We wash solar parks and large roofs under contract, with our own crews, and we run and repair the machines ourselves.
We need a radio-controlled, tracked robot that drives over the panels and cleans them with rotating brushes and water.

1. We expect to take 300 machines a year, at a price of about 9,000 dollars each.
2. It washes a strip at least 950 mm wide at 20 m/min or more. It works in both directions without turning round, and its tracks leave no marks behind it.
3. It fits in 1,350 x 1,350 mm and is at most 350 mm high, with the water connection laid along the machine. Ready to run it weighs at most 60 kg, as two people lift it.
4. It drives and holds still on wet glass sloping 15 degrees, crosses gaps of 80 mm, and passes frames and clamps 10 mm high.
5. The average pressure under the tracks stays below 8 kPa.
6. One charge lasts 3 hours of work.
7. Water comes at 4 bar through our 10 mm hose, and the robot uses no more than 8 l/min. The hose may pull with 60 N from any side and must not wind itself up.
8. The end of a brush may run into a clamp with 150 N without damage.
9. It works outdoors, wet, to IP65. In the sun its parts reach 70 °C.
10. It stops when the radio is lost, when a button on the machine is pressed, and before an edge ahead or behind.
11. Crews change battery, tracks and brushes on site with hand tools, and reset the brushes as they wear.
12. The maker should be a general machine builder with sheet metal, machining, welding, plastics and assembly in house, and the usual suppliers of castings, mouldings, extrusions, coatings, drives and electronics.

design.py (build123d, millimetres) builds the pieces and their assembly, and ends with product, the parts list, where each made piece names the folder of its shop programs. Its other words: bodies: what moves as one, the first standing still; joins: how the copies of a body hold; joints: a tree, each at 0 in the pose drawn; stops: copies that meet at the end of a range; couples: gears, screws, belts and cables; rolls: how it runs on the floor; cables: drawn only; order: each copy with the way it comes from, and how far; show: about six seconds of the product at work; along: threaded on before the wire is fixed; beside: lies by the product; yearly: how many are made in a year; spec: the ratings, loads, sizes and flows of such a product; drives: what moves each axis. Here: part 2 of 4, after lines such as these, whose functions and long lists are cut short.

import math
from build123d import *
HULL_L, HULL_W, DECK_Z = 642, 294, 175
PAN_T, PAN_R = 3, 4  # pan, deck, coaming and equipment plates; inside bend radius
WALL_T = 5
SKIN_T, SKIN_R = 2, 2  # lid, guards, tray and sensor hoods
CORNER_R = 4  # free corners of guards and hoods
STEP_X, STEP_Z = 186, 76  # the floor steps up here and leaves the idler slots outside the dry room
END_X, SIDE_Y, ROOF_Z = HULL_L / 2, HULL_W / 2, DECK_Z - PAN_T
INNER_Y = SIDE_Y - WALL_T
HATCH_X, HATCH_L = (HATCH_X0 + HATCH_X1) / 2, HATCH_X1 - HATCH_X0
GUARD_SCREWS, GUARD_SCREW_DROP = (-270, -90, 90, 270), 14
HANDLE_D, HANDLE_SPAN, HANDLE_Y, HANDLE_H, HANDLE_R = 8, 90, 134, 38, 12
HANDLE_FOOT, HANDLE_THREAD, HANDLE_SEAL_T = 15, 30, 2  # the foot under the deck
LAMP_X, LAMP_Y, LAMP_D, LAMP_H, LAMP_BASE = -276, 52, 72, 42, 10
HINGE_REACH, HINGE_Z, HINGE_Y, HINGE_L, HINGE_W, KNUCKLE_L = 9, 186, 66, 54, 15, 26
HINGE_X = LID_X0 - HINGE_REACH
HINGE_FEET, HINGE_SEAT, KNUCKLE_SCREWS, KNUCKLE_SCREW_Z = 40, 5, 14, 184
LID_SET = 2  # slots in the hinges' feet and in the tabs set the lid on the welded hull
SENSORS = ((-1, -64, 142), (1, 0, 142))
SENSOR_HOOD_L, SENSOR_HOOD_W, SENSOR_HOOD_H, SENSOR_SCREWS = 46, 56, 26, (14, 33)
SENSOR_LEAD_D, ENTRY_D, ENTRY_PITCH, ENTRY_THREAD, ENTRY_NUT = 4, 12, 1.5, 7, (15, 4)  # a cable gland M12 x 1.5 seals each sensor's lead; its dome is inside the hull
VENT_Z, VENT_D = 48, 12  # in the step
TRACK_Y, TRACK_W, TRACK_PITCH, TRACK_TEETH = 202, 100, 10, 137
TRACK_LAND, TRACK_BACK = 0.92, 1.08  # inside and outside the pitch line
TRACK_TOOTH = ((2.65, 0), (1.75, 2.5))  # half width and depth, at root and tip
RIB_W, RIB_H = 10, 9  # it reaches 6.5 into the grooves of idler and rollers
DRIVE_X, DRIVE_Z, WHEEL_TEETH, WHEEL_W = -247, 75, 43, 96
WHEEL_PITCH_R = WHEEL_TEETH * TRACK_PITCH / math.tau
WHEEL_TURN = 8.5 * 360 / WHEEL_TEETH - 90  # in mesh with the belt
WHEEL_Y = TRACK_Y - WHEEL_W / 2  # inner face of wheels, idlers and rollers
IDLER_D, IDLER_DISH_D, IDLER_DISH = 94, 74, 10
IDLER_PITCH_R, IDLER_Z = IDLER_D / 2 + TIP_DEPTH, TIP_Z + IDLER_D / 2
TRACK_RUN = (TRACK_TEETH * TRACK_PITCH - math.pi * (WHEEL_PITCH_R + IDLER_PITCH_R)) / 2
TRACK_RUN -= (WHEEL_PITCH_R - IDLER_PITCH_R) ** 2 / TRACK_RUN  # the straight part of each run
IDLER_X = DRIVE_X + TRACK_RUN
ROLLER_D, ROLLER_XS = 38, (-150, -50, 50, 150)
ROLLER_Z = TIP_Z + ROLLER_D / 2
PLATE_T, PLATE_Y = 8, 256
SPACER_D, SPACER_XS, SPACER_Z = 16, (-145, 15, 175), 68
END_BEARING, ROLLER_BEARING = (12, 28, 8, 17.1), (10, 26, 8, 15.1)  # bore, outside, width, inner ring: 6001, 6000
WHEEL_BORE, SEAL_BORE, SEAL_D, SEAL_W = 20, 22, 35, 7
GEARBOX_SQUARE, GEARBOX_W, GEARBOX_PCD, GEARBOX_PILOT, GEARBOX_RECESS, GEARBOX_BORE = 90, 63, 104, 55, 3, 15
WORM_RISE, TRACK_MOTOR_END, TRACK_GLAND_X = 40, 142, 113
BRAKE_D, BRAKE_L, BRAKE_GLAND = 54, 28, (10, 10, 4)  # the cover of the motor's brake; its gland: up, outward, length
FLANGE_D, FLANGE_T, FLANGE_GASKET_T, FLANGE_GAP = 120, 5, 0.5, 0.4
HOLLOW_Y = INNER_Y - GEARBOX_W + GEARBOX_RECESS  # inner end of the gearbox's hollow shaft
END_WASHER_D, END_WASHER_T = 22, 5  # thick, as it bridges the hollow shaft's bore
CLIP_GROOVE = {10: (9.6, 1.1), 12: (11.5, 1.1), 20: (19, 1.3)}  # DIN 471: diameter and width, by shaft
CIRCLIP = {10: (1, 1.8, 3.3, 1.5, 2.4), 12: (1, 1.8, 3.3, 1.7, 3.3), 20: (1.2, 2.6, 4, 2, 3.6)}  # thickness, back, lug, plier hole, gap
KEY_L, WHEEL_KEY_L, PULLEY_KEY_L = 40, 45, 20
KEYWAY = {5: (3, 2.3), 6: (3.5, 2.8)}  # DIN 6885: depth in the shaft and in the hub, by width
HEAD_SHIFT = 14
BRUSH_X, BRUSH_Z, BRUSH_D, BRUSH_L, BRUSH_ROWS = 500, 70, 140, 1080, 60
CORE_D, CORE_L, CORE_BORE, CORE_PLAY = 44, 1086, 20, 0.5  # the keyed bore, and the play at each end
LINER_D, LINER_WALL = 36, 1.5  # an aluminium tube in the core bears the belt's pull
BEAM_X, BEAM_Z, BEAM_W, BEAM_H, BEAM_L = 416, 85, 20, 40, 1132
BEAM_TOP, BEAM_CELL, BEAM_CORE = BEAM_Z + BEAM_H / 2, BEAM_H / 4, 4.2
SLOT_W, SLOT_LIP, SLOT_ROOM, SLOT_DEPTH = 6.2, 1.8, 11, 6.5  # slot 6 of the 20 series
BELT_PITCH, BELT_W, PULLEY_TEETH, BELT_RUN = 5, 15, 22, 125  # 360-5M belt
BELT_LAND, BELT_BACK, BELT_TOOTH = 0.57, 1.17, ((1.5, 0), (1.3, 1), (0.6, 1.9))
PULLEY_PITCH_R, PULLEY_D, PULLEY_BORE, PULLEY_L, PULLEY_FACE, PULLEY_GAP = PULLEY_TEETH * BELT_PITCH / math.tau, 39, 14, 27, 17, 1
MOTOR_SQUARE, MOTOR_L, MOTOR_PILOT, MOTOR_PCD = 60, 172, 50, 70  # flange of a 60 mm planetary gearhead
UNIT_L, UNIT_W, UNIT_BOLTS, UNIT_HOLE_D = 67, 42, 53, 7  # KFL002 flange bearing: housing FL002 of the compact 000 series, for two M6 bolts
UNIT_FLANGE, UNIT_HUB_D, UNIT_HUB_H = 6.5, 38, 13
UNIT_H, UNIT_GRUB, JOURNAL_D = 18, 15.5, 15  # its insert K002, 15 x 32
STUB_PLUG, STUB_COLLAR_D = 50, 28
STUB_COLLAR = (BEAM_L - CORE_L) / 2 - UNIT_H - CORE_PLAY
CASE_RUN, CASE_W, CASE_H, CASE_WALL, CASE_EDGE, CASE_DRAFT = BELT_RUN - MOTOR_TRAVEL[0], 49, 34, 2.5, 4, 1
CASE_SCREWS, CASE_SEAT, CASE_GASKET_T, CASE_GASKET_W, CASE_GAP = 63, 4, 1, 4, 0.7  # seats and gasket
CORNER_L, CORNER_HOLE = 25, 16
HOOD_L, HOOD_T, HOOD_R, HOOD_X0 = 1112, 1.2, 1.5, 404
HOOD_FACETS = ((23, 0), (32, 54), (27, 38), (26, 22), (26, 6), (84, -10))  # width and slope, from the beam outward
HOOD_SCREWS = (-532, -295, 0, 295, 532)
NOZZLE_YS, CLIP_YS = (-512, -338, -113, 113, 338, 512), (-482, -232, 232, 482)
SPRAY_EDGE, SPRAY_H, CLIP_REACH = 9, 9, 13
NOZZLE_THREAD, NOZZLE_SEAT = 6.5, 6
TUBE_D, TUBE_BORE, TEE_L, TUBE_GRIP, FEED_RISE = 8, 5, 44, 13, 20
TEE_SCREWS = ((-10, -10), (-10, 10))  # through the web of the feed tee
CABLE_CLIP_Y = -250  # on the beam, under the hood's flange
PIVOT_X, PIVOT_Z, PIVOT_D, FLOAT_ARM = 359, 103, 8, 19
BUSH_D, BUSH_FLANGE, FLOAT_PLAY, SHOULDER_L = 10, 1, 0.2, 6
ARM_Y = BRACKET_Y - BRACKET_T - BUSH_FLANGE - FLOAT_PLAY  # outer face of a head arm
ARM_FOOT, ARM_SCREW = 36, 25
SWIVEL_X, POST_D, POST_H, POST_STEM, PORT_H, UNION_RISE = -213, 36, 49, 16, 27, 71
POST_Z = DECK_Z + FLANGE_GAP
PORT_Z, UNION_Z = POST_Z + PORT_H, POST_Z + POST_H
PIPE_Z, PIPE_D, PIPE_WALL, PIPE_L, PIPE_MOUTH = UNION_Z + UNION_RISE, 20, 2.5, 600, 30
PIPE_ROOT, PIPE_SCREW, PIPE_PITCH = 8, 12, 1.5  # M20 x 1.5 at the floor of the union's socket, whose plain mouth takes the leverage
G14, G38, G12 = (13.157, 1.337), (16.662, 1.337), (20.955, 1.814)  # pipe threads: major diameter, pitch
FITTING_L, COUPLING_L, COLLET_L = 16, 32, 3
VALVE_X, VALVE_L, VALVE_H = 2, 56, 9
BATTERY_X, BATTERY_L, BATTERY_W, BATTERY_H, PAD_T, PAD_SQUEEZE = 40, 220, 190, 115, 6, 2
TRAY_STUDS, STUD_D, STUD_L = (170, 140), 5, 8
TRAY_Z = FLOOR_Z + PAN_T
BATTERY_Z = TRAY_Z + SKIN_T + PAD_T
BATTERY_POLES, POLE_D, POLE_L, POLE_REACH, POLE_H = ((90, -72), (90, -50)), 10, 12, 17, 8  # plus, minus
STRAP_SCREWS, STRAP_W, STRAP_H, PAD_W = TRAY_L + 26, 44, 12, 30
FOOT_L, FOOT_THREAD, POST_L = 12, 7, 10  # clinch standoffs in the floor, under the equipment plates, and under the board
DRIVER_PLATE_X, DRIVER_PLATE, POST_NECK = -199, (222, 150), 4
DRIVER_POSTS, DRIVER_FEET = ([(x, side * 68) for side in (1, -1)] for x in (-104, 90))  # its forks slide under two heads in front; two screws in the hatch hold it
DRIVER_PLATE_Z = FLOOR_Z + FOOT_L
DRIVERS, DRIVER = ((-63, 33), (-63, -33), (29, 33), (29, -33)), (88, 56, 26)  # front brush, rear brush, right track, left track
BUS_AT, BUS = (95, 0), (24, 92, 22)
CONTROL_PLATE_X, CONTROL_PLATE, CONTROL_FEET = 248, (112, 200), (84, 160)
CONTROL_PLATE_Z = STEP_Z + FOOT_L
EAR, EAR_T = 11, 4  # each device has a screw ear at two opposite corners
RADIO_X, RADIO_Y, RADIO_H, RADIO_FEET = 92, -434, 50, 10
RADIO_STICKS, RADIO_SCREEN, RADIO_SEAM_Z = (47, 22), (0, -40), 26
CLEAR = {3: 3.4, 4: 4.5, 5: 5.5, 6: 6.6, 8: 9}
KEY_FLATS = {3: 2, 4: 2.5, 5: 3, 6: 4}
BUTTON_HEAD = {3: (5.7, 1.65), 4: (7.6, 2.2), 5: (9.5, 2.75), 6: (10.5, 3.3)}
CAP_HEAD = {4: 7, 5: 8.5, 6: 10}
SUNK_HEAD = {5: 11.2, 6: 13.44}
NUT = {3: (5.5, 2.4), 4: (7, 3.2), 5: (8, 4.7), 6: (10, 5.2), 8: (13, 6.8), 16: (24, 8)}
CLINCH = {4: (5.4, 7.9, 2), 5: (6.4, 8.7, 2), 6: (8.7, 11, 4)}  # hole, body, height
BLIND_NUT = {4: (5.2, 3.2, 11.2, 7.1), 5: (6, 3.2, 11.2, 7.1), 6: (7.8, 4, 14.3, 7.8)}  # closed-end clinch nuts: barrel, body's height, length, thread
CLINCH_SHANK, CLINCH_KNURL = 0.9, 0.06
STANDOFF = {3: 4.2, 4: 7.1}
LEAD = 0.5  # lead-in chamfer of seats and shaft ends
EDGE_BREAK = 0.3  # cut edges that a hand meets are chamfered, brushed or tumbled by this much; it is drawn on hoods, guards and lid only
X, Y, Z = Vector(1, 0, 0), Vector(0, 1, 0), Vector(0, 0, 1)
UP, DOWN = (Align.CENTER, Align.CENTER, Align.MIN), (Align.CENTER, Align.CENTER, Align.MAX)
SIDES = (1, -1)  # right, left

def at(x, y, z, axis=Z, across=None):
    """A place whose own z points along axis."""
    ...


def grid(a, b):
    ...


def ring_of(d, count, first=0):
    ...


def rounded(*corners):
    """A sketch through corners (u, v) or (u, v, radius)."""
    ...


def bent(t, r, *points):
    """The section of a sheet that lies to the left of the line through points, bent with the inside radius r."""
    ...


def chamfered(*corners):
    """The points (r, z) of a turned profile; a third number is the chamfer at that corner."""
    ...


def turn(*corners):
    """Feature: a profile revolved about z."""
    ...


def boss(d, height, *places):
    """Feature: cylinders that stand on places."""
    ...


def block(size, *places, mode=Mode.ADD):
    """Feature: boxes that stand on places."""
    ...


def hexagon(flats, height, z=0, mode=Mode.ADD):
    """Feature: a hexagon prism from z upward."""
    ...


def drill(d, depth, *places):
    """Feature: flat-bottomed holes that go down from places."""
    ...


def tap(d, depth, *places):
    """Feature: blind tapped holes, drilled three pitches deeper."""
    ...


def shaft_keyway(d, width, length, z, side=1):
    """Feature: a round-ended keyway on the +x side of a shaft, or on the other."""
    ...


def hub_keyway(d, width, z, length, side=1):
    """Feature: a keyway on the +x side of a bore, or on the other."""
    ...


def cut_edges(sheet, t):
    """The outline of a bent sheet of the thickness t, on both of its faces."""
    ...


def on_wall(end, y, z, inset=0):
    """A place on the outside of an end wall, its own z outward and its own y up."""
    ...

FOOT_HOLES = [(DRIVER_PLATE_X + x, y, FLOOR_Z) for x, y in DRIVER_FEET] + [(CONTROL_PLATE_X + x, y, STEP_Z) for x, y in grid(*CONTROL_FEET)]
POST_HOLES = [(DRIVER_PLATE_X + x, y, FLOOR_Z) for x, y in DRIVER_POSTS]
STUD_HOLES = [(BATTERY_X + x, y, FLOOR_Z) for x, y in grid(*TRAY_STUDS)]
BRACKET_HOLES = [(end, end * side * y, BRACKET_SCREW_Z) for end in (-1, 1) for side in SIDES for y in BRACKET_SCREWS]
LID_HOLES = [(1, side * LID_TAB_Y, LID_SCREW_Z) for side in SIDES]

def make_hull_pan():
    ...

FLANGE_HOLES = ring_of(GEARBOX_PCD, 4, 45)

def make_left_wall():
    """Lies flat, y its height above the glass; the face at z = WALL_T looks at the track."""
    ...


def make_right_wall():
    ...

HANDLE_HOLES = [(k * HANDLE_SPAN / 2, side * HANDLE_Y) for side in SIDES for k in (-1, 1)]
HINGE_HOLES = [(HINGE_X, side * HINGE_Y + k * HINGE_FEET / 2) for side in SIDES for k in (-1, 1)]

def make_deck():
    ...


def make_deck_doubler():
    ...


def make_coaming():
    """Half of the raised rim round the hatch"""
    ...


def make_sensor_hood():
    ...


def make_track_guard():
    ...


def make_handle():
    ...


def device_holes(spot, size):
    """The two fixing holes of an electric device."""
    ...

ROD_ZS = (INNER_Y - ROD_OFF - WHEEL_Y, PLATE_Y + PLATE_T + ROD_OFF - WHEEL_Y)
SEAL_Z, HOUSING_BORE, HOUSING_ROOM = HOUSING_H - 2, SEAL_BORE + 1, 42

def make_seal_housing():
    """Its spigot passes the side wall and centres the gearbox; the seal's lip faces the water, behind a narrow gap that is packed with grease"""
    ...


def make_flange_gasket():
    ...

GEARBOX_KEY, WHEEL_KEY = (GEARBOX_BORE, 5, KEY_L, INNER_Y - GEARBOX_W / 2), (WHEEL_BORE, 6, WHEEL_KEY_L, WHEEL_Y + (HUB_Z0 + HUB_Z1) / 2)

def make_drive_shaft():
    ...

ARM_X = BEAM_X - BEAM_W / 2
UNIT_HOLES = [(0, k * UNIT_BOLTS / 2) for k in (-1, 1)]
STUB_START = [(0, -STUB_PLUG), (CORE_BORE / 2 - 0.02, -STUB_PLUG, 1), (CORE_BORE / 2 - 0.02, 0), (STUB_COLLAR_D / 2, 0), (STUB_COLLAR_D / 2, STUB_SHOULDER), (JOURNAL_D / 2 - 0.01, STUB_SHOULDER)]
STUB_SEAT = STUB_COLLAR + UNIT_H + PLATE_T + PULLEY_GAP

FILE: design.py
IDLE_STUB_PROFILE = chamfered(*STUB_START, (JOURNAL_D / 2 - 0.01, STUB_COLLAR + UNIT_H + 2, LEAD), (0, STUB_COLLAR + UNIT_H + 2))
DRIVE_STUB_PROFILE = chamfered(*STUB_START, (JOURNAL_D / 2 - 0.01, STUB_SEAT), (PULLEY_BORE / 2 - 0.01, STUB_SEAT), (PULLEY_BORE / 2 - 0.01, STUB_SEAT + PULLEY_L, LEAD), (0, STUB_SEAT + PULLEY_L))
PULLEY_KEY_Z, PULLEY_SCREW_Z = 15, 23
STUB_KEYS = ((CORE_BORE, 6, KEY_L, -STUB_PLUG / 2), (PULLEY_BORE, 5, PULLEY_KEY_L, STUB_SEAT + PULLEY_KEY_Z))


def make_idle_stub():
    with BuildPart() as stub:
        turn(*IDLE_STUB_PROFILE)
        shaft_keyway(*STUB_KEYS[0])
    return stub.part


def make_drive_stub():
    with BuildPart() as stub:
        turn(*DRIVE_STUB_PROFILE)
        for keyway in STUB_KEYS:
            shaft_keyway(*keyway)
    return stub.part


def case_body(inset, z):
    """The drafted, round-ended shape of the belt case, inset from its outside, from z upward."""
    lean, r, top = math.tan(math.radians(CASE_DRAFT)), CASE_W / 2 - inset, CASE_H - inset
    half = rounded((0, z), (r - z * lean, z), (r - top * lean, top, CASE_EDGE - inset), (0, top))
    with BuildPart() as body:
        for k in (-1, 1):
            place = Plane((k * CASE_RUN / 2, 0, 0), x_dir=Y * -k, z_dir=X * -k)
            revolve(place * half, Axis(place.origin, Z), 180)
            extrude(place * half, CASE_RUN, dir=X * -k)
    return body.part


def case_towers(d, z0, z1):
    """The two drafted screw towers of the belt case, d across at z0."""
    with BuildPart() as towers:
        with Locations(*[(k * CASE_SCREWS / 2, 0, z0) for k in (-1, 1)]):
            Cone(d / 2, d / 2 + (z1 - z0) * math.tan(math.radians(CASE_DRAFT)), z1 - z0, align=UP)
    return towers.part


CASE_WELL_D, CASE_TOWER_D = 7.8, 11.8
CASE_ROOT_R = 0.6 * CASE_WALL  # where the towers meet the roof


def make_belt_case():
    """Its towers seat on the motor plate at z = 0; the rim stops short of it, on the gasket."""
    with BuildPart() as case:
        add(case_body(0, CASE_GAP))
        add(case_body(CASE_WALL, 0), mode=Mode.SUBTRACT)
        add(case_towers(CASE_TOWER_D, 0, CASE_H - 1))
        fillet(case.edges().filter_by(lambda edge: edge.is_closed).group_by(Axis.Z)[-1], CASE_ROOT_R)
        add(case_towers(CASE_WELL_D, CASE_SEAT, CASE_H + 1), mode=Mode.SUBTRACT)
        drill(CLEAR[4], CASE_SEAT, *[(k * CASE_SCREWS / 2, 0, CASE_SEAT) for k in (-1, 1)])
    return case.part


def make_case_gasket():
    with BuildPart() as gasket:
        with BuildSketch():
            SlotCenterToCenter(CASE_RUN, CASE_W)
            SlotCenterToCenter(CASE_RUN, CASE_W - 2 * CASE_GASKET_W, mode=Mode.SUBTRACT)
        extrude(amount=CASE_GASKET_T)
    return gasket.part


HOOD_LINE = [(HOOD_X0 - BEAM_X, 0)]  # the underside, from the middle of the beam's top
for width, slope in HOOD_FACETS:
    HOOD_LINE.append((HOOD_LINE[-1][0] + width * math.cos(math.radians(slope)), HOOD_LINE[-1][1] + width * math.sin(math.radians(slope))))
SPRAY_ROW = Pos(HOOD_LINE[-1][0], 0, HOOD_LINE[-1][1]) * Rot(0, -HOOD_FACETS[-1][1], 0) * Pos(-SPRAY_EDGE, 0, HOOD_T)  # on the outer facet, under the tube


def hood_blank():
    with BuildPart() as hood:
        extrude(Plane.XZ * bent(HOOD_T, HOOD_R, *HOOD_LINE), HOOD_L / 2, both=True)
        fillet(hood.edges().filter_by(lambda edge: math.isclose(edge.length, HOOD_T)), CORNER_R)
        drill(CLEAR[5], HOOD_T, *[(0, y, HOOD_T) for y in HOOD_SCREWS])
        drill(CLEAR[6], 3 * HOOD_T, *[SPRAY_ROW * Pos(0, y, HOOD_T) for y in NOZZLE_YS])
        drill(CLEAR[4], 3 * HOOD_T, *[SPRAY_ROW * Pos(-CLIP_REACH, y, HOOD_T) for y in CLIP_YS])
        drill(CLEAR[3], 3 * HOOD_T, *[SPRAY_ROW * Pos(x, y, HOOD_T) for x, y in TEE_SCREWS])
    return hood.part


def make_hood():
    with BuildPart() as hood:
        add(hood_blank())
        chamfer(cut_edges(hood.part, HOOD_T), EDGE_BREAK)
    return hood.part


# ---------------------------------------------------------------- water swivel

POST_BORE, POST_DEPTH, POST_THREAD, POST_TAIL, POST_RELIEF, POST_RELIEF_D, POST_FOOT_D, POST_FOOT_H = 19.1, 35, 13, 20, 3, 13, 42, 5  # the bore is the core of G1/2 (ISO 228)
POST_PROFILE = chamfered((0, -POST_TAIL), (POST_STEM / 2, -POST_TAIL, 1.3), (POST_STEM / 2, -POST_RELIEF), (POST_RELIEF_D / 2, -POST_RELIEF), (POST_RELIEF_D / 2, 0),
                         (POST_FOOT_D / 2, 0), (POST_FOOT_D / 2, POST_FOOT_H, 1), (POST_D / 2, POST_FOOT_H), (POST_D / 2, POST_H, 1), (0, POST_H))


def make_swivel_post():
    with BuildPart() as post:
        turn(*POST_PROFILE)
        drill(POST_BORE, POST_DEPTH, (0, 0, POST_H))
        drill(G12[0], POST_THREAD, (0, 0, POST_H))  # G1/2 for the rotary union
        drill(G14[0], POST_D, at(POST_D / 2, 0, PORT_H, X))  # G1/4 on each side
    return post.part


def make_post_gasket():
    """Keeps the spray out of the hull"""
    with BuildPart() as gasket:
        boss(POST_FOOT_D, FLANGE_GASKET_T)
        drill(POST_STEM + 1, FLANGE_GASKET_T, (0, 0, FLANGE_GASKET_T))
    return gasket.part


PIPE_THREAD = 13


def make_water_pipe():
    """The end at z = 0 has an outside thread, M20 x 1.5."""
    with BuildPart() as pipe:
        boss(PIPE_D, PIPE_L)
        drill(PIPE_D - 2 * PIPE_WALL, PIPE_L, (0, 0, PIPE_L))
        drill(G38[0], PIPE_THREAD, (0, 0, PIPE_L))  # G3/8 for the hose coupling
    return pipe.part


# ---------------------------------------------------------------- bought: fasteners and machine parts

def make_button_screw(d, length):
    head, height = BUTTON_HEAD[d]
    with BuildPart() as screw:
        turn((0, -length), (d / 2, -length), (d / 2, 0), (head / 2, 0), (head / 2, 0.2 * height), (0.39 * head, 0.68 * height), (0.25 * head, height), (0, height))
        hexagon(KEY_FLATS[d], height, 0.35 * height, Mode.SUBTRACT)
    return screw.part


def make_cap_screw(d, length):
    with BuildPart() as screw:
        turn((0, -length), (d / 2, -length), (d / 2, 0), (CAP_HEAD[d] / 2, 0), (CAP_HEAD[d] / 2, d), (0, d))
        hexagon(d - 1, d, d / 2, Mode.SUBTRACT)
    return screw.part


def make_sunk_screw(d, length):
    with BuildPart() as screw:
        turn((0, -length), (d / 2, -length), (d / 2, (d - SUNK_HEAD[d]) / 2), (SUNK_HEAD[d] / 2, 0), (0, 0))
        hexagon(KEY_FLATS[d], d, -0.4 * d, Mode.SUBTRACT)
    return screw.part


def make_rod(d, length, socket=0):
    with BuildPart() as rod:
        boss(d, length, (0, 0, -length))
        if socket:
            hexagon(socket, socket, -socket, Mode.SUBTRACT)
    return rod.part


def make_shoulder_screw():
    with BuildPart() as screw:
        turn((0, -11), (3, -11), (3, 0), (PIVOT_D / 2 - 0.02, 0), (PIVOT_D / 2 - 0.02, SHOULDER_L), (6.5, SHOULDER_L), (6.5, SHOULDER_L + 5), (6, SHOULDER_L + 5.5), (0, SHOULDER_L + 5.5))
        hexagon(4, 4, SHOULDER_L + 2.2, Mode.SUBTRACT)
    return screw.part


def make_thumb_screw():
    with BuildPart() as screw:
        turn((0, -10), (2.5, -10), (2.5, 0), (5, 0), (5, 3), (8, 3), (8, 7), (0, 7))
        drill(1.4, 4, *[(x, y, 7) for x, y in ring_of(16.4, 20)])  # knurl
    return screw.part


def make_nut(d, flats=0, height=0, collar=0):
    flats, height = (flats, height) if flats else NUT[d]
    with BuildPart() as nut:
        hexagon(flats, height)
        if collar:  # nylon insert
            boss(0.9 * flats, collar, (0, 0, height))
        drill(d, height + collar, (0, 0, height + collar))
    return nut.part


def make_ring(bore, d, height):
    with BuildPart() as ring:
        turn((bore / 2, 0), (d / 2, 0), (d / 2, height), (bore / 2, height))
    return ring.part


def make_clinch_nut(d):
    shank, body, height = CLINCH[d]
    with BuildPart() as nut:
        turn((d / 2, -CLINCH_SHANK), (shank / 2, -CLINCH_SHANK), (shank / 2, 0), (body / 2, 0), (body / 2, height), (d / 2, height))
    return nut.part


def make_blind_nut(d):
    """A clinch nut with a closed end, which lets no water by."""
    (hole, body, _), (barrel, height, length, depth) = CLINCH[d], BLIND_NUT[d]
    with BuildPart() as nut:
        boss(hole + CLINCH_KNURL, CLINCH_SHANK, (0, 0, -CLINCH_SHANK))
        boss(body, height)
        boss(barrel, length)
        tap(d, depth, at(0, 0, -CLINCH_SHANK, -Z))
    return nut.part


def make_stud():
    with BuildPart() as stud:
        boss(STUD_D, STUD_L)
    return stud.part


def make_blind_standoff():
    """Its closed head lies flush with the floor's underside, at z = 0."""
    with BuildPart() as standoff:
        boss(STANDOFF[4], FOOT_L)
        boss(STANDOFF[4] + CLINCH_KNURL, CLINCH_SHANK)
        tap(4, FOOT_THREAD, (0, 0, FOOT_L))
    return standoff.part


def make_keyhole_standoff():
    r, neck, top = STANDOFF[4] / 2, POST_NECK / 2, FOOT_L + PAN_T + 0.1
    with BuildPart() as standoff:
        turn(*chamfered((0, 0), (r, 0), (r, FOOT_L, 0.3), (neck, FOOT_L), (neck, top), (r, top, LEAD), (r, top + 1.5), (0, top + 1.5)))
        boss(STANDOFF[4] + CLINCH_KNURL, CLINCH_SHANK)
    return standoff.part


def make_slot_nut():
    """Its shoulders, at z = 0, bear on the lips of the slot."""
    half = [(2.9, 1.2), (2.9, 0), (4.8, 0), (4.8, -2), (3.4, -3.4)]
    with BuildPart() as nut:
        extrude(Plane.YZ * rounded(*half, *[(-u, v) for u, v in half[::-1]]), 5, both=True)
        drill(5, 5, (0, 0, 1.2))
    return nut.part


def make_key(width, length):
    """Stands on the floor of its keyway."""
    with BuildPart() as key:
        with BuildSketch():
            SlotOverall(length, width)
        extrude(amount=width)
    return key.part


def make_circlip(d):
    """Lies in the middle of a groove that begins at z = 0."""
    (groove, width), (t, back, lug, hole, gap) = CLIP_GROOVE[d], CIRCLIP[d]
    across, reach = (gap + lug) / 2, (groove + lug) / 2 - 0.3
    eyes = [(-math.sqrt(reach**2 - across**2), k * across) for k in (-1, 1)]
    with BuildPart() as clip:
        with BuildSketch(Plane.XY.offset((width - t) / 2)):
            with Locations((0.2 * back, 0)):
                Circle(groove / 2 + 0.8 * back)
            with Locations(*eyes):
                Circle(lug / 2 + 0.3)
                Circle(hole / 2, mode=Mode.SUBTRACT)
            Circle(groove / 2, mode=Mode.SUBTRACT)
            Rectangle(groove, gap, align=(Align.MAX, Align.CENTER), mode=Mode.SUBTRACT)
        extrude(amount=t)
    return clip.part


def make_inner_ring(bearing):
    bore, _, width, land = bearing
    return make_turned(*chamfered((bore / 2, 0, 0.3), (land / 2, 0), (land / 2, width), (bore / 2, width, 0.3)))


def make_outer_ring(bearing):
    _, outside, width, land = bearing
    return make_turned(*chamfered((land / 2 + 0.05, 0), (outside / 2, 0, 0.3), (outside / 2, width, 0.3), (land / 2 + 0.05, width)))


def make_shaft_seal():
    """The air side lies on z = 0."""
    r, o = SEAL_BORE / 2, SEAL_D / 2
    with BuildPart() as seal:
        turn((o, 0), (o, SEAL_W), (o - 2, SEAL_W), (o - 2, 2), (r + 2.2, 2), (r + 2.5, SEAL_W - 0.4), (r + 1.6, SEAL_W - 0.4), (r, 5), (r + 1.4, 1.6), (r, 0.7), (r, 0.3), (r + 1.5, 0))
    return seal.part


def make_float_bush():
    with BuildPart() as bush:
        turn((PIVOT_D / 2 + 0.02, -4.5), (BUSH_D / 2, -4.5), (BUSH_D / 2, 0), (7.5, 0), (7.5, BUSH_FLANGE), (PIVOT_D / 2 + 0.02, BUSH_FLANGE))
    return bush.part


def make_corner_bracket():
    """Its legs lie on x = 0 and y = 0."""
    with BuildPart() as corner:
        extrude(rounded((0, 0), (CORNER_L, 0), (CORNER_L, 4), (4, CORNER_L), (0, CORNER_L)), BEAM_W / 2, both=True)
        block((CORNER_L, CORNER_L, BEAM_W - 5), (CORNER_L / 2 + 4, CORNER_L / 2 + 4, 2.5 - BEAM_W / 2), mode=Mode.SUBTRACT)
        drill(CLEAR[5], 4, at(4, CORNER_HOLE, 0, X), at(CORNER_HOLE, 4, 0, Y))
    return corner.part


# ---------------------------------------------------------------- bought: belts and drives

def belt_point(s, h, r1, r2, run):
    """The point s along a belt's pitch line and h outside it. The first wheel is at the origin, and the lower run starts under it and lies along x."""
    a = math.atan((r1 - r2) / run)
    wrap = r2 * (math.pi - 2 * a)
    if s < run:
        return s, -r1 - h
    if s < 2 * run + wrap:
        t, on = min(s - run, wrap) / r2 - math.pi / 2, max(s - run - wrap, 0)
        return run + (r2 + h) * math.cos(t) - on * math.sin(t), r2 - r1 + (r2 + h) * math.sin(t) + on * math.cos(t)
    t = math.pi / 2 - 2 * a + (s - 2 * run - wrap) / r1
    return (r1 + h) * math.cos(t), (r1 + h) * math.sin(t)


def belt_loop(h, r1, r2, run):
    """The smooth loop h outside the pitch line."""
    a = math.atan((r1 - r2) / run)
    wrap = r2 * (math.pi - 2 * a)
    p = [belt_point(s, h, r1, r2, run) for s in (0, run, run + wrap / 2, run + wrap, 2 * run + wrap, 2 * run + wrap + r1)]
    return Wire([Edge.make_line(p[0], p[1]), Edge.make_three_point_arc(*p[1:4]), Edge.make_line(p[3], p[4]), Edge.make_three_point_arc(p[4], p[5], p[0])])


def belt_teeth(count, pitch, h, tooth, *path):
    """The loop h outside the pitch line, with teeth that point inward."""
    shape = [(-u, v) for u, v in tooth] + list(tooth[::-1])
    return Wire.make_polygon([belt_point((k + 0.5) * pitch + u, h - v, *path) for k in range(count) for u, v in shape])


TRACK_PATH, BELT_PATH = (WHEEL_PITCH_R, IDLER_PITCH_R, TRACK_RUN), (PULLEY_PITCH_R, PULLEY_PITCH_R, BELT_RUN)


def make_track_belt():
    with BuildPart() as belt:
        extrude(Face(belt_loop(TRACK_BACK, *TRACK_PATH), [belt_teeth(TRACK_TEETH, TRACK_PITCH, -TRACK_LAND, TRACK_TOOTH, *TRACK_PATH)]), TRACK_W / 2, both=True)
        extrude(Face(belt_loop(0, *TRACK_PATH), [belt_loop(-TRACK_LAND - RIB_H, *TRACK_PATH)]), RIB_W / 2, both=True)
    return belt.part


def make_track_tread():
    with BuildPart() as tread:
        face = belt_teeth(2 * TRACK_TEETH, TRACK_PITCH / 2, DRIVE_Z - WHEEL_PITCH_R, ((0.8, 0), (0.4, 1.2)), *TRACK_PATH)
        extrude(Face(face, [belt_loop(TRACK_BACK, *TRACK_PATH)]), TRACK_W / 2, both=True)
    return tread.part


def make_brush_belt():
    with BuildPart() as belt:
        teeth = belt_teeth(PULLEY_TEETH + 2 * BELT_RUN // BELT_PITCH, BELT_PITCH, -BELT_LAND, BELT_TOOTH, *BELT_PATH)
        extrude(Face(belt_loop(BELT_BACK, *BELT_PATH), [teeth]), BELT_W / 2, both=True)
    return belt.part


PULLEY_FLANGE, PULLEY_HUB_D = 1.5, 26


def make_pulley(flanged):
    r, top = PULLEY_PITCH_R - BELT_LAND, PULLEY_FACE + 2 * PULLEY_FLANGE
    groove = rounded((r + 0.3, 1.65), (r - 1.3, 1.4), (r - 2.16, 0.7), (r - 2.16, -0.7), (r - 1.3, -1.4), (r + 0.3, -1.65))
    with BuildPart() as pulley:
        with BuildSketch():
            Circle(r)
            with PolarLocations(0, PULLEY_TEETH, 180 / PULLEY_TEETH):
                add(groove, mode=Mode.SUBTRACT)
        extrude(amount=top)
        if flanged:
            boss(PULLEY_D, PULLEY_FLANGE, (0, 0, 0), (0, 0, top - PULLEY_FLANGE))
        boss(PULLEY_HUB_D, PULLEY_L)
        drill(PULLEY_BORE, PULLEY_L, (0, 0, PULLEY_L))
        hub_keyway(PULLEY_BORE, 5, 0, PULLEY_L)
        drill(4, PULLEY_HUB_D / 2, at(PULLEY_HUB_D / 2, 0, PULLEY_SCREW_Z, X))
    return pulley.part


def motor_section(side):
    return rounded(*chamfered(*[(x, y, 7) for x, y in ring_of(side * math.sqrt(2), 4, 45)]))


GLAND_L = 10


def brake_gland(side):
    return at(TRACK_MOTOR_END + BRAKE_L, WORM_RISE + BRAKE_GLAND[0], -side * BRAKE_GLAND[1], X)


def make_track_motor(side):
    """Worm gearbox, motor and brake; the output turns about z, and the cable leaves toward the robot's middle."""
    half, worm = GEARBOX_W / 2, Plane((0, WORM_RISE, 0), x_dir=Y, z_dir=X)
    with BuildPart() as motor:
        with BuildSketch():
            RectangleRounded(GEARBOX_SQUARE, GEARBOX_SQUARE, 8)
        extrude(amount=half, both=True)
        boss(50, GEARBOX_SQUARE, at(-GEARBOX_SQUARE / 2, WORM_RISE, 0, X))
        for start, end, size in ((GEARBOX_SQUARE / 2, 58, MOTOR_SQUARE), (58, 132, MOTOR_SQUARE - 2), (132, TRACK_MOTOR_END, MOTOR_SQUARE)):
            extrude(worm.offset(start) * motor_section(size), end - start)
        boss(BRAKE_D, BRAKE_L, at(TRACK_MOTOR_END, WORM_RISE, 0, X))
        boss(9, BRAKE_GLAND[2], brake_gland(side))
        boss(14, MOTOR_SQUARE / 2 + GLAND_L - 3, at(TRACK_GLAND_X, WORM_RISE, 0, Z * side))
        drill(GEARBOX_PILOT, GEARBOX_RECESS, (0, 0, half), at(0, 0, -half, -Z))
        drill(25.1, GEARBOX_W, (0, 0, half))
        drill(50.2, 20.2, (0, 0, 10.1))
        drill(6, 12, *[at(x, y, -side * half, Z * -side) for x, y in FLANGE_HOLES])
    return motor.part


def make_track_motor_output():
    half = GEARBOX_W / 2 - GEARBOX_RECESS
    with BuildPart() as output:
        turn((GEARBOX_BORE / 2, -half), (12.5, -half), (12.5, -10), (25, -10), (25, 10), (12.5, 10), (12.5, half), (GEARBOX_BORE / 2, half))
        hub_keyway(GEARBOX_BORE, 5, -half, 2 * half)
    return output.part


def make_brush_motor():
    """Planetary gearhead and motor; the flange lies on z = 0 and the shaft points up."""
    with BuildPart() as motor:
        for z, length in ((0, 10), (-46, 12)):
            with BuildSketch(Plane.XY.offset(z)):
                RectangleRounded(MOTOR_SQUARE, MOTOR_SQUARE, 4)
            extrude(amount=-length)
        turn((0, 3), (MOTOR_PILOT / 2 - 0.5, 3), (MOTOR_PILOT / 2 - 0.03, 2.5), (MOTOR_PILOT / 2 - 0.03, -5), (27, -5), (27, -18), (29, -18), (29, -46), (0, -46))
        for z, end, size in ((-58, -68, MOTOR_SQUARE), (-68, -140, MOTOR_SQUARE - 2), (-140, -152, MOTOR_SQUARE), (-152, -MOTOR_L, MOTOR_SQUARE - 3)):
            extrude(Plane.XY.offset(end) * motor_section(size), z - end)
        boss(15, GLAND_L, at(0, 14, -MOTOR_L, -Z))
        for z, d, pcd in ((-58, 8.5, MOTOR_PCD), (-MOTOR_L + 3, 7, MOTOR_PCD - 12)):  # screw heads in the motor's flange and in its end cap
            heads = [at(x, y, z, -Z) for x, y in ring_of(pcd, 4, 45)]
            drill(d + 1, 12, *[head * Pos(0, 0, 12) for head in heads])
            boss(d, 0.4 * d, *heads)
            drill(d / 2, 2, *[head * Pos(0, 0, 0.4 * d) for head in heads])
        drill(17.1, 15, (0, 0, 3))
        drill(30.1, 10.2, (0, 0, -11.9))
        drill(5, 10, *ring_of(MOTOR_PCD, 4, 45))
    return motor.part


def make_brush_motor_shaft():
    seat, r = PLATE_T + PULLEY_GAP, PULLEY_BORE / 2 - 0.01
    with BuildPart() as shaft:
        turn((0, -22), (15, -22), (15, -12), (8.5, -12), (8.5, seat), (r, seat), (r, seat + PULLEY_L), (0, seat + PULLEY_L))
        add(make_key(5, PULLEY_KEY_L).moved(at(PULLEY_BORE / 2 - KEYWAY[5][0], 0, seat + PULLEY_KEY_Z, X, Z)))
    return shaft.part


def make_flange_bearing():
    r, ear = UNIT_W / 2, (UNIT_L - UNIT_BOLTS) / 2
    flank = math.asin((r - ear) / (UNIT_BOLTS / 2))
    u, v = r / math.cos(flank), r / math.sin(flank)
    with BuildPart() as housing:
        extrude(rounded((-u, 0, r), (0, -v, ear), (u, 0, r), (0, v, ear)), UNIT_FLANGE)
        boss(UNIT_HUB_D, UNIT_HUB_H)
        drill(22.1, UNIT_HUB_H, (0, 0, UNIT_HUB_H))
        drill(26.1, 6.1, (0, 0, 10.05))
        drill(UNIT_HOLE_D, UNIT_FLANGE, *[(x, y, UNIT_FLANGE) for x, y in UNIT_HOLES])
    return housing.part


def make_flange_bearing_ring():
    with BuildPart() as ring:
        turn((JOURNAL_D / 2, 1), (11, 1), (11, 4), (13, 4), (13, 10), (11, 10), (11, UNIT_H), (JOURNAL_D / 2, UNIT_H))
        drill(4, 11, at(11, 0, UNIT_GRUB, X))
    return ring.part


def make_brush_liner():
    """A tube with a keyed hub in each end."""
    with BuildPart() as liner:
        boss(LINER_D, CORE_L, (0, 0, -CORE_L / 2))
        drill(CORE_BORE, CORE_L, (0, 0, CORE_L / 2))
        hub_keyway(CORE_BORE, 6, -CORE_L / 2, CORE_L)
        drill(LINER_D - 2 * LINER_WALL, CORE_L - 2 * STUB_PLUG, (0, 0, CORE_L / 2 - STUB_PLUG))
    return liner.part


def make_bristles():
    """Each row of tufts is drawn as one fan"""
    edges = [ring_of(d, BRUSH_ROWS, angle) for d, angle in ((CORE_D + 2, -0.6), (BRUSH_D, -0.8), (BRUSH_D, 0.8), (CORE_D + 2, 0.6))]
    with BuildPart() as bristles:
        extrude(rounded(*[p for row in zip(*edges) for p in row]), BRUSH_L / 2, both=True)
        drill(CORE_D, BRUSH_L, (0, 0, BRUSH_L / 2))
    return bristles.part


# ---------------------------------------------------------------- bought: water

UNION_H, UNION_THREAD, SPIGOT_THREAD, WATER_WAY = 46, 10, 10, 10


def make_union_body():
    with BuildPart() as body:
        turn((WATER_WAY / 2, -UNION_THREAD), (G12[0] / 2, -UNION_THREAD), (G12[0] / 2, 0), (20, 0), (22, 2), (22, 34), (28, 36), (28, UNION_H - 1), (27, UNION_H),
             (10.03, UNION_H), (10.03, 43.05), (16.05, 43.05), (16.05, 7.95), (10.03, 7.95), (10.03, 5.95), (WATER_WAY / 2, 5.95))
    return body.part


def make_union_rotor():
    z = UNION_RISE
    with BuildPart() as rotor:
        turn((0, 6), (10, 6), (10, 8), (16, 8), (16, 43), (10, 43), (10, UNION_H + 0.5), (13.5, UNION_H + 0.5), (13.5, z + 14), (12, z + 15.5), (0, z + 15.5))
        boss(26, PIPE_MOUTH, at(0, 0, z, X))
        drill(WATER_WAY, z + 6, (0, 0, z + 6))
        for d, x in ((WATER_WAY - 1, 0), (PIPE_D, PIPE_ROOT), (PIPE_D + 0.1, PIPE_ROOT + SPIGOT_THREAD)):
            drill(d, PIPE_MOUTH - x, at(PIPE_MOUTH, 0, z, X))
    return rotor.part

def make_push_fitting(thread, thread_l, flats, length, tube):
    with BuildPart() as fitting:
        boss(thread[0], thread_l, (0, 0, -thread_l))
        hexagon(flats, length / 2)
        boss(flats - 2, length)
        drill(tube - 2, length + thread_l, (0, 0, length))
        drill(tube, TUBE_GRIP, (0, 0, length))
    return fitting.part


TEE_BARREL = ((0, 6), (5, 6), (7, 7.5), (TEE_L / 2 - 1, 7.5), (TEE_L / 2, 6.5))  # along, radius


def tee_arm(length=TEE_L / 2, shut=False):
    """One arm of a push-in tee, along z."""
    inside = [(0, length), (0, 3), (TUBE_BORE / 2, 3)] if shut else [(TUBE_D / 2, length), (TUBE_D / 2, length - TUBE_GRIP), (TUBE_BORE / 2, length - TUBE_GRIP)]
    with BuildPart() as arm:
        turn(*[(r, z + (length - TEE_L / 2) * (z > 10)) for z, r in TEE_BARREL], *inside, (TUBE_BORE / 2, 0))
    return arm.part


def make_nozzle_tee(end=False):
    """Stands on the hood, its tube along y; an end fitting is shut toward +y."""
    with BuildPart() as tee:
        boss(10, SPRAY_H - 3)
        add(tee_arm(shut=end).moved(at(0, 0, SPRAY_H, Y)))
        add(tee_arm().moved(at(0, 0, SPRAY_H, -Y)))
        drill(6, NOZZLE_SEAT, (0, 0, NOZZLE_SEAT))
        drill(3, SPRAY_H, (0, 0, SPRAY_H))
    return tee.part


def make_nozzle():
    with BuildPart() as nozzle:
        boss(6, NOZZLE_THREAD, (0, 0, -NOZZLE_THREAD))
        hexagon(10, 4)
        turn((0, 4), (4, 4), (4, 8), (2.5, 10), (0, 10))
        drill(3, 8 + NOZZLE_THREAD, (0, 0, 8))
        drill(0.8, 3, (0, 0, 10))
    return nozzle.part


FEED_WAY = Vector(-math.cos(math.radians(FEED_RISE)), 0, math.sin(math.radians(FEED_RISE)))
FEED_ARMS = [at(0, 0, 0, Y), at(0, 0, 0, -Y), at(0, 0, 0, FEED_WAY)]


def make_feed_tee():
    length = TEE_L / 2 - COLLET_L
    with BuildPart() as tee:
        boss(13, 2 * length, FEED_ARMS[0] * Pos(0, 0, -length))
        boss(12, length, FEED_ARMS[2])
        extrude(rounded((0, -14), (0, 14), (-14, 14, 4), (-14, -14, 4)), -SPRAY_H)  # the web, which stands on the hood
        drill(CLEAR[3], SPRAY_H, *TEE_SCREWS)
        for arm in FEED_ARMS:
            drill(TUBE_D, TUBE_GRIP - COLLET_L, arm * Pos(0, 0, length))
        drill(TUBE_BORE, 2 * length, FEED_ARMS[0] * Pos(0, 0, length))
        drill(TUBE_BORE - 0.5, length, FEED_ARMS[2] * Pos(0, 0, length))
    return tee.part


def make_tube_clip(screw):
    with BuildPart() as clip:
        boss(TUBE_D + 3, 10, at(0, -5, SPRAY_H, Y))
        block((CLIP_REACH + 5, 10, 2), (-(CLIP_REACH + 5) / 2, 0, 0))
        block((4, 10, SPRAY_H - 3), (-1, 0, 0))
        drill(TUBE_D, 10, at(0, 5, SPRAY_H, Y))
        drill(CLEAR[screw], 2, (-CLIP_REACH, 0, 2))
    return clip.part


def make_water_valve():
    """Lies on its foot, the water's way along x."""
    with BuildPart() as valve:
        block((20, 34, 4))
        boss(19, 2 * VALVE_H + 4)
        boss(15, VALVE_L, at(-VALVE_L / 2, 0, VALVE_H, X))
        with BuildSketch(Plane.XY.offset(2 * VALVE_H + 4)):  # the lever, open
            SlotOverall(30, 9)
        extrude(amount=8)
        drill(TUBE_BORE, VALVE_L, at(VALVE_L / 2, 0, VALVE_H, X))
        drill(TUBE_D, TUBE_GRIP, *[at(k * VALVE_L / 2, 0, VALVE_H, X * k) for k in (-1, 1)])
    return valve.part


# ---------------------------------------------------------------- bought: electrics, hinges and transmitter

def make_hinge_base():
    """Origin on the pin, which lies along y."""
    low, r = DECK_Z - HINGE_Z, HINGE_W / 2
    with BuildPart() as base:
        extrude(Plane.XZ * rounded((-r, low), (r, low), (r, r, 5), (-r, r, 5)), HINGE_L / 2, both=True)
        block((2 * HINGE_W, KNUCKLE_L + 0.4, 2 * HINGE_W), (0, 0, low + 2.5), mode=Mode.SUBTRACT)
        boss(4, 3.2, *[at(0, k * (KNUCKLE_L / 2 + 0.2), 0, Y * -k) for k in (-1, 1)])
        for d, z in ((CLEAR[4], low), (7.6, low + HINGE_SEAT)):
            with BuildSketch(Plane.XY.offset(z)):
                with Locations(*[(0, k * HINGE_FEET / 2) for k in (-1, 1)]):
                    SlotCenterToCenter(LID_SET, d)
            extrude(amount=r - z, mode=Mode.SUBTRACT)
    return base.part


def make_hinge_knuckle():
    with BuildPart() as knuckle:
        extrude(Plane.XZ * rounded((-7, -7, 6.9), (HINGE_REACH, -7), (HINGE_REACH, 5), (3, 7), (-7, 7, 6.9)), KNUCKLE_L / 2, both=True)
        drill(4.06, 3.2, *[at(0, k * KNUCKLE_L / 2, 0, Y * k) for k in (-1, 1)])
        drill(4, 8, *[at(HINGE_REACH, k * KNUCKLE_SCREWS / 2, KNUCKLE_SCREW_Z - HINGE_Z, X) for k in (-1, 1)])
    return knuckle.part


def make_panel_part(d, depth, *front):
    """A threaded barrel that goes depth into a panel at z = 0, and the turned outline of what stands before it."""
    with BuildPart() as part:
        turn((0, -depth), (d / 2 - 1, -depth), (d / 2 - 1, -PANEL_THREAD), (d / 2, -PANEL_THREAD), (d / 2, 0), *front, (0, front[-1][1]))
    return part.part


PANEL_THREAD, PANEL_DEPTH, PLUG_L, PLUG_THREAD, CAP_THREAD = 13, 22, 48, 18, 15


def make_socket(d, ring):
    return make_panel_part(d, PANEL_DEPTH, (d / 2 + 2.5, 0), (d / 2 + 2.5, 3), (ring / 2, 3), (ring / 2, 11))


def make_plug():
    return make_turned((PLUG_THREAD / 2, 11), (PLUG_THREAD / 2, 22), (9.5, 22), (9.5, 34), (8, 35), (8, 42), (5.5, PLUG_L), (0, PLUG_L), (0, 11))


def make_plug_ring():
    with BuildPart() as ring:
        turn((PLUG_THREAD / 2, 3), (12, 3), (12, 17), (10, 18), (10, 22), (PLUG_THREAD / 2, 22))
        drill(2, 15, *[(x, y, 18) for x, y in ring_of(24.6, 14)])  # grip
    return ring.part


def make_turned(*profile):
    with BuildPart() as part:
        turn(*profile)
    return part.part


def make_sensor_gland():
    """Its sealing ring lies on z = 0; body, seal and dome nut are drawn as one, tightened on the lead"""
    r = ENTRY_D / 2
    with BuildPart() as gland:
        turn(*chamfered((0, -ENTRY_THREAD), (r, -ENTRY_THREAD, LEAD), (r, 0), (7.2, 0), (7.2, 21, 2.5), (0, 21)))
        hexagon(15, 4, 1)
        hexagon(15, 7.5, 6)
        drill(SENSOR_LEAD_D, 21 + ENTRY_THREAD, (0, 0, 21))
    return gland.part


SENSOR_BACK = 6


def make_edge_sensor():
    """Placed as its hood; the transducer looks down."""
    w = SENSOR_HOOD_W / 2 - SKIN_T
    with BuildPart() as sensor:
        block((40, 17, 36), (w - 20, 0, SENSOR_BACK))
        boss(20, 12, at(w - 22, 0, SENSOR_BACK + 18, -Y))
        drill(3, 8, *[at(w, 0, z, X) for z in SENSOR_SCREWS])
    return sensor.part


def make_lamp_base():
    return make_panel_part(POST_STEM, PANEL_THREAD + 1, (LAMP_D / 2 - 1, 0), (LAMP_D / 2 - 1, LAMP_BASE))


def make_lamp_dome():
    r = LAMP_D / 2
    with BuildPart() as dome:
        turn((r - 3, LAMP_BASE), (r, LAMP_BASE), (r, LAMP_BASE + 8), (r - 1.5, LAMP_BASE + 9), (r - 3, LAMP_H - 1, 5), (0, LAMP_H), (0, LAMP_H - 2), (r - 5.5, LAMP_H - 4))
    return dome.part


def make_battery():
    with BuildPart() as battery:
        block((BATTERY_L, BATTERY_W, BATTERY_H))
        fillet(battery.edges().filter_by(Axis.Z), 8)
        chamfer(battery.edges().group_by(Axis.Z)[-1], 2)
        drill(POLE_D, POLE_L, *[(x, y, BATTERY_H) for x, y in BATTERY_POLES])
        block((90, 30, 16), *[(-30, k * 58, BATTERY_H - 16) for k in (-1, 1)], mode=Mode.SUBTRACT)  # two sunk grips
        block((90, 10, 5), *[(-30, k * 58, BATTERY_H - 6) for k in (-1, 1)])
    return battery.part


def make_battery_plug():
    with BuildPart() as plug:
        boss(POLE_D + 0.04, POLE_L - 1, (0, 0, 1 - POLE_L))  # sprung contact
        boss(18, 2 * POLE_H)
        boss(12, POLE_REACH, at(0, 0, POLE_H, X))
    return plug.part


def make_device(size, *terminals, can=0):
    """An electric device with two screw ears, and terminals (x, y, d) that end at its full height."""
    length, width, height = size
    with BuildPart() as device:
        with BuildSketch():
            RectangleRounded(length, width, 3)
        extrude(amount=9 if can else height - 5)
        if can:
            boss(can, height - 5)
        for x, y, d in terminals:
            boss(d, 5, (x, y, height - 5))
        ears = [(x, y, EAR_T) for x, y in device_holes((0, 0), size)]
        block((EAR, EAR, height), *ears, mode=Mode.SUBTRACT)
        drill(CLEAR[4], EAR_T, *ears)
    return device.part


DRIVER_TERMINALS = {"power": (36, 0, 12), "motor": (20, 0, 12), "signal": (-24, 0, 9)}
BUS_TERMINALS = [(-5, y, 9) for y in (7, -7, 19, -19)] + [(-5, -29.5, 10), (6, -39, 10)]  # to the four drivers; plus and minus
FUSE_TERMINALS = {"in": (-25, -6, 10), "out": (32, -6, 10), "minus": (-6, 6, 10), "board": (20, 7, 7), "charge": (8, -7, 7)}
CONTACTOR_TERMINALS = {"in": (11, -4, 10), "out": (-11, -4, 10), "coil": (0, 13, 6)}
RECEIVER_TERMINALS = {"signal": (14, -5, 7), "antenna": (-14, 4, 6)}


def make_driver():
    with BuildPart() as driver:
        add(make_device(DRIVER, *DRIVER_TERMINALS.values()))
        block((DRIVER[0], 2.5, 8), *[(0, k * y, DRIVER[2] - 13) for k in (-1, 1) for y in (12, 17, 22)], mode=Mode.SUBTRACT)  # fins
    return driver.part


def make_distribution_block():
    with BuildPart() as bus:
        add(make_device(BUS, *BUS_TERMINALS))
        block((4, 11, 5), *[(4, y, BUS[2] - 5) for _, y, _ in BUS_TERMINALS[:4]])  # a blade fuse for each driver
    return bus.part


RADIO_LEVERS = [at(k * 71, 55, 37, Vector(k * 7, 6, 4).normalized(), Vector(6, -k * 7).normalized()) for k in (-1, 1)]  # on its shoulders


def make_radio_case():
    half = [(78, -76, 16), (85, -50, 30), (82, 46, 30), (66, 68, 14), (26, 74, 30)]
    outline = rounded(*half, *[(-x, y, r) for x, y, r in half[::-1]])
    with BuildPart() as case:
        extrude(Plane.XY.offset(RADIO_FEET) * outline, RADIO_H - RADIO_FEET)
        fillet(case.edges().group_by(Axis.Z)[-1], 8)
        with BuildSketch(Plane.XY.offset(RADIO_SEAM_Z)):  # the seam between its two shells
            Rectangle(200, 200)
            add(Face(outline.outer_wire().offset_2d(-0.6)), mode=Mode.SUBTRACT)
        extrude(amount=0.8, mode=Mode.SUBTRACT)
        block((44, 8, 9), (0, -76, RADIO_SEAM_Z + 3), mode=Mode.SUBTRACT)  # the bay of its sockets
        drill(8, 20, *[lever * Pos(0, 0, 20) for lever in RADIO_LEVERS])
        drill(9, 3, (0, 6, RADIO_H))  # the eye for a neck strap
        block((9, 2, 3), (0, 6, RADIO_H - 3))
        with BuildSketch():  # grips underneath
            with Locations((58, -6), (-58, -6)):
                SlotOverall(140, 26, rotation=90)
        extrude(amount=RADIO_FEET)
        with BuildSketch(Plane.XY.offset(22)):  # carrying bow
            with Locations((0, 72)):
                RectangleRounded(64, 40, 14)
                RectangleRounded(50, 26, 8, mode=Mode.SUBTRACT)
        extrude(amount=9)
        drill(46, 8, *[(k * RADIO_STICKS[0], RADIO_STICKS[1], RADIO_H) for k in (-1, 1)])
        block((60, 32, 2), (*RADIO_SCREEN, RADIO_H - 2), mode=Mode.SUBTRACT)
    return case.part


def make_radio_stick():
    return make_turned((0, -8), (23, -8), (23, 1), (20, 1), (15, -4), (8, -1), (2, 1), (2, 14), (4.5, 15), (4.5, 24), (0, 24))


def make_slab(*size):
    with BuildPart() as slab:
        with BuildSketch():
            RectangleRounded(size[0], size[1], min(size[:2]) / 8)
        extrude(amount=size[2])
    return slab.part


# ---------------------------------------------------------------- places

FLIP = Rot(180, 0, 0)
ENDS = (Rot(0, 0, 180), Pos())  # front, rear
HEADS = [end * Pos(0, HEAD_SHIFT, 0) for end in ENDS]
WHEEL_WAY = Vector(math.cos(math.radians(WHEEL_TURN)), 0, math.sin(math.radians(WHEEL_TURN)))


def sides(*spots, way=1, across=None):
    """The spots (x, distance from the middle, z) on the right, then on the left, their own z outward."""
    return [at(x, side * y, z, Y * (side * way), across) for side in SIDES for x, y, z in spots]


def heads(*places):
    """The places on the front head, then on the rear one."""
    return [head * place for head in HEADS for place in places]


def ends(*places):
    return [end * place for end in ENDS for place in places]


def behind(*spots):
    """Places on the inside of the end walls."""
    return [on_wall(*spot, PAN_T) * FLIP for spot in spots]


def on(frame, spots, z, turn=Pos()):
    return [frame * Pos(x, y, z) * turn for x, y in spots]


def in_keyway(d, width, _, z):
    return at(d / 2 - KEYWAY[width][0], 0, z, X, Z)


def in_slot(x, y, z, way):
    """A slot nut behind the beam's face at that point."""
    return at(x, y, z, way, Y) * Pos(0, 0, -SLOT_LIP)


DECK, UNDER_DECK = Pos(0, 0, DECK_Z), Pos(0, 0, ROOF_Z)
SHAFTS = sides((DRIVE_X, 0, DRIVE_Z), across=WHEEL_WAY)
HOUSINGS = sides((DRIVE_X, SIDE_Y + FLANGE_GAP, DRIVE_Z))
GEARBOX_Y, OUTER_Y = INNER_Y - GEARBOX_W / 2, PLATE_Y + PLATE_T
TRACK_MOTORS = [at(DRIVE_X, side * GEARBOX_Y, DRIVE_Z, -Y) for side in SIDES]
TRACKS = [at(DRIVE_X, side * TRACK_Y, DRIVE_Z, -Y) for side in SIDES]
IDLERS = sides((IDLER_X, WHEEL_Y, IDLER_Z))
ROLLERS = sides(*[(x, WHEEL_Y, ROLLER_Z) for x in ROLLER_XS])
IDLER_SEATS = [p * Pos(0, 0, z) for p in IDLERS for z in (IDLER_DISH, WHEEL_W - IDLER_DISH - END_BEARING[2])]
ROLLER_SEATS = [p * Pos(0, 0, z) for p in ROLLERS for z in (0, WHEEL_W - ROLLER_BEARING[2])]
RODS = [(side * (WHEEL_Y + z), IDLER_Z) for side in SIDES for z in ROD_ZS]
GUARD_NUTS = sides(*[(x, INNER_Y, DECK_Z - GUARD_SCREW_DROP) for x in GUARD_SCREWS], way=-1)
INNER_SPACER_SCREWS = sides(*[(x, INNER_Y, SPACER_Z) for x in SPACER_XS], way=-1)
HINGE_NUTS, HANDLE_NUTS = on(UNDER_DECK, HINGE_HOLES, 0, FLIP), on(UNDER_DECK, HANDLE_HOLES, 0, FLIP)
HINGES = [Pos(HINGE_X, side * HINGE_Y, HINGE_Z) for side in SIDES]
LAMP, POST, VENT = DECK * Pos(LAMP_X, LAMP_Y), Pos(SWIVEL_X, 0, POST_Z), at(STEP_X, 0, VENT_Z, X)
DOUBLER = UNDER_DECK * Pos(SWIVEL_X, 0, -WALL_T)
PORTS = [at(SWIVEL_X + k * POST_D / 2, 0, PORT_Z, X * k) for k in (-1, 1)]
PIPE = at(SWIVEL_X + PIPE_ROOT, 0, PIPE_Z, X)
TRAY, DRIVER_DECK, CONTROL_DECK = Pos(BATTERY_X, 0, TRAY_Z), Pos(DRIVER_PLATE_X, 0, DRIVER_PLATE_Z), Pos(CONTROL_PLATE_X, 0, CONTROL_PLATE_Z)
PLATE_FEET = on(DRIVER_DECK, DRIVER_FEET, PAN_T) + on(CONTROL_DECK, grid(*CONTROL_FEET), PAN_T)
STRAP_ENDS = [(k * STRAP_SCREWS / 2, 0) for k in (-1, 1)]
POLES = on(Pos(BATTERY_X, 0, BATTERY_Z), BATTERY_POLES, BATTERY_H)
RADIO = Pos(RADIO_X, RADIO_Y, RADIO_H)

# in a head's own frame
MOTOR_END, IDLE_END = at(BRUSH_X, -BEAM_L / 2, BRUSH_Z, -Y), at(BRUSH_X, BEAM_L / 2 + PLATE_T, BRUSH_Z, -Y)
UNITS = (MOTOR_END * FLIP, IDLE_END * Pos(0, 0, PLATE_T))
STUBS = [at(BRUSH_X, k * (CORE_L / 2 + CORE_PLAY), BRUSH_Z, Y * k) for k in (-1, 1)]
PULLEYS = on(MOTOR_END, [(-BELT_RUN, 0), (0, 0)], PLATE_T + PULLEY_GAP)
CORNER = Pos(BEAM_X + BEAM_W / 2, -BEAM_L / 2, BEAM_Z + BEAM_CELL)
HOOD = Pos(BEAM_X, 0, BEAM_TOP)
ROW = HOOD * SPRAY_ROW
FEED = ROW * Pos(0, 0, SPRAY_H)
ARM_SCREW_SPOTS = [(side * (ARM_Y - ARM_SCREW) - HEAD_SHIFT, BEAM_Z + k * BEAM_CELL) for side in SIDES for k in (-1, 1)]
TEE_STOP, TEE_YS = TEE_L / 2 - TUBE_GRIP, (0, *NOZZLE_YS[3:])
TUBE_LS = [b - a - 2 * TEE_STOP for a, b in zip(TEE_YS, TEE_YS[1:])]
TUBES = [[FEED * at(0, k * (y + TEE_STOP), 0, Y * k) for k in (-1, 1)] for y in TEE_YS[:3]]
CLIP_SPOTS = [(-CLIP_REACH, y) for y in CLIP_YS]
CABLE_CLIP = at(ARM_X, CABLE_CLIP_Y, BEAM_Z - BEAM_CELL + CLIP_REACH, -X, Z)

if __name__ == "__main__":
    def each(piece, places):
        return [place * piece for place in places]

    m4x8, m4x10, m5x8, m5x10, m5x12, m6x16 = (make_button_screw(*size) for size in ((4, 8), (4, 10), (5, 8), (5, 10), (5, 12), (6, 16)))
    collet, slot_nut, thumb_screw = make_ring(TUBE_D, 13, COLLET_L), make_slot_nut(), make_thumb_screw()
    assembly = Compound(children=[
        Pos() * make_hull_pan(),  # Hull pan-1
        at(0, SIDE_Y, 0, -Y) * make_right_wall(),  # Right wall-1
        at(0, -INNER_Y, 0, -Y) * make_left_wall(),  # Left wall-1
        DECK * make_deck(),  # Deck-1
        DOUBLER * make_deck_doubler(),  # Deck doubler-1
        *each(make_coaming(), [DECK * Pos(HATCH_X, 0) * end for end in ENDS]),  # Coaming
        *each(make_sensor_hood(), [on_wall(*spot) for spot in SENSORS]),  # Sensor hood
        *each(make_blind_nut(5), GUARD_NUTS + behind(*LID_HOLES)),  # Hull clinch nut
        *each(make_blind_nut(6), behind(*BRACKET_HOLES)),  # Bracket clinch nut
        *each(make_blind_nut(4), HINGE_NUTS),  # Hinge clinch nut
        *each(make_blind_standoff(), [Pos(*spot) for spot in FOOT_HOLES]),  # Plate standoff
        *each(make_keyhole_standoff(), [Pos(*spot) for spot in POST_HOLES]),  # Keyhole standoff
        *each(make_stud(), [Pos(*spot) for spot in STUD_HOLES]),  # Tray stud
        *each(make_track_guard(), [end * Pos(0, SIDE_Y, DECK_Z) for end in ENDS[::-1]]),  # Track guard
        *each(m5x12, [p * Pos(0, 0, -WALL_T - SKIN_T) * FLIP for p in GUARD_NUTS]),  # Guard screw
        *each(make_handle(), [DECK * Pos(0, side * HANDLE_Y) for side in SIDES]),  # Handle
        *each(make_ring(HANDLE_D, 18, HANDLE_SEAL_T), on(DECK, HANDLE_HOLES, 0)),  # Handle washer
        *each(make_nut(HANDLE_D), on(DECK, HANDLE_HOLES, HANDLE_SEAL_T) + HANDLE_NUTS),  # Handle nut
        # running gear
        TRACK_MOTORS[0] * make_track_motor(1),  # Right track motor-1
        TRACK_MOTORS[1] * make_track_motor(-1),  # Left track motor-1
        *each(make_track_motor_output(), [p * Pos(0, 0, GEARBOX_Y) for p in SHAFTS]),  # Track motor output
        *each(make_seal_housing(), HOUSINGS),  # Seal housing
        *each(make_flange_gasket(), sides((DRIVE_X, SIDE_Y, DRIVE_Z))),  # Flange gasket
        *each(make_sunk_screw(6, 20), [q for p in HOUSINGS for q in on(p, FLANGE_HOLES, FLANGE_T)]),  # Flange screw
        *each(make_shaft_seal(), [p * Pos(0, 0, SEAL_Z - SEAL_W) for p in HOUSINGS]),  # Shaft seal
        *each(make_drive_shaft(), SHAFTS),  # Drive shaft
        *each(make_ring(6.4, END_WASHER_D, END_WASHER_T), sides((DRIVE_X, HOLLOW_Y, DRIVE_Z), way=-1)),  # Shaft washer
        *each(m6x16, sides((DRIVE_X, HOLLOW_Y - END_WASHER_T, DRIVE_Z), way=-1)),  # Shaft screw
        *each(make_key(5, KEY_L), [p * in_keyway(*GEARBOX_KEY) for p in SHAFTS]),  # Gearbox key
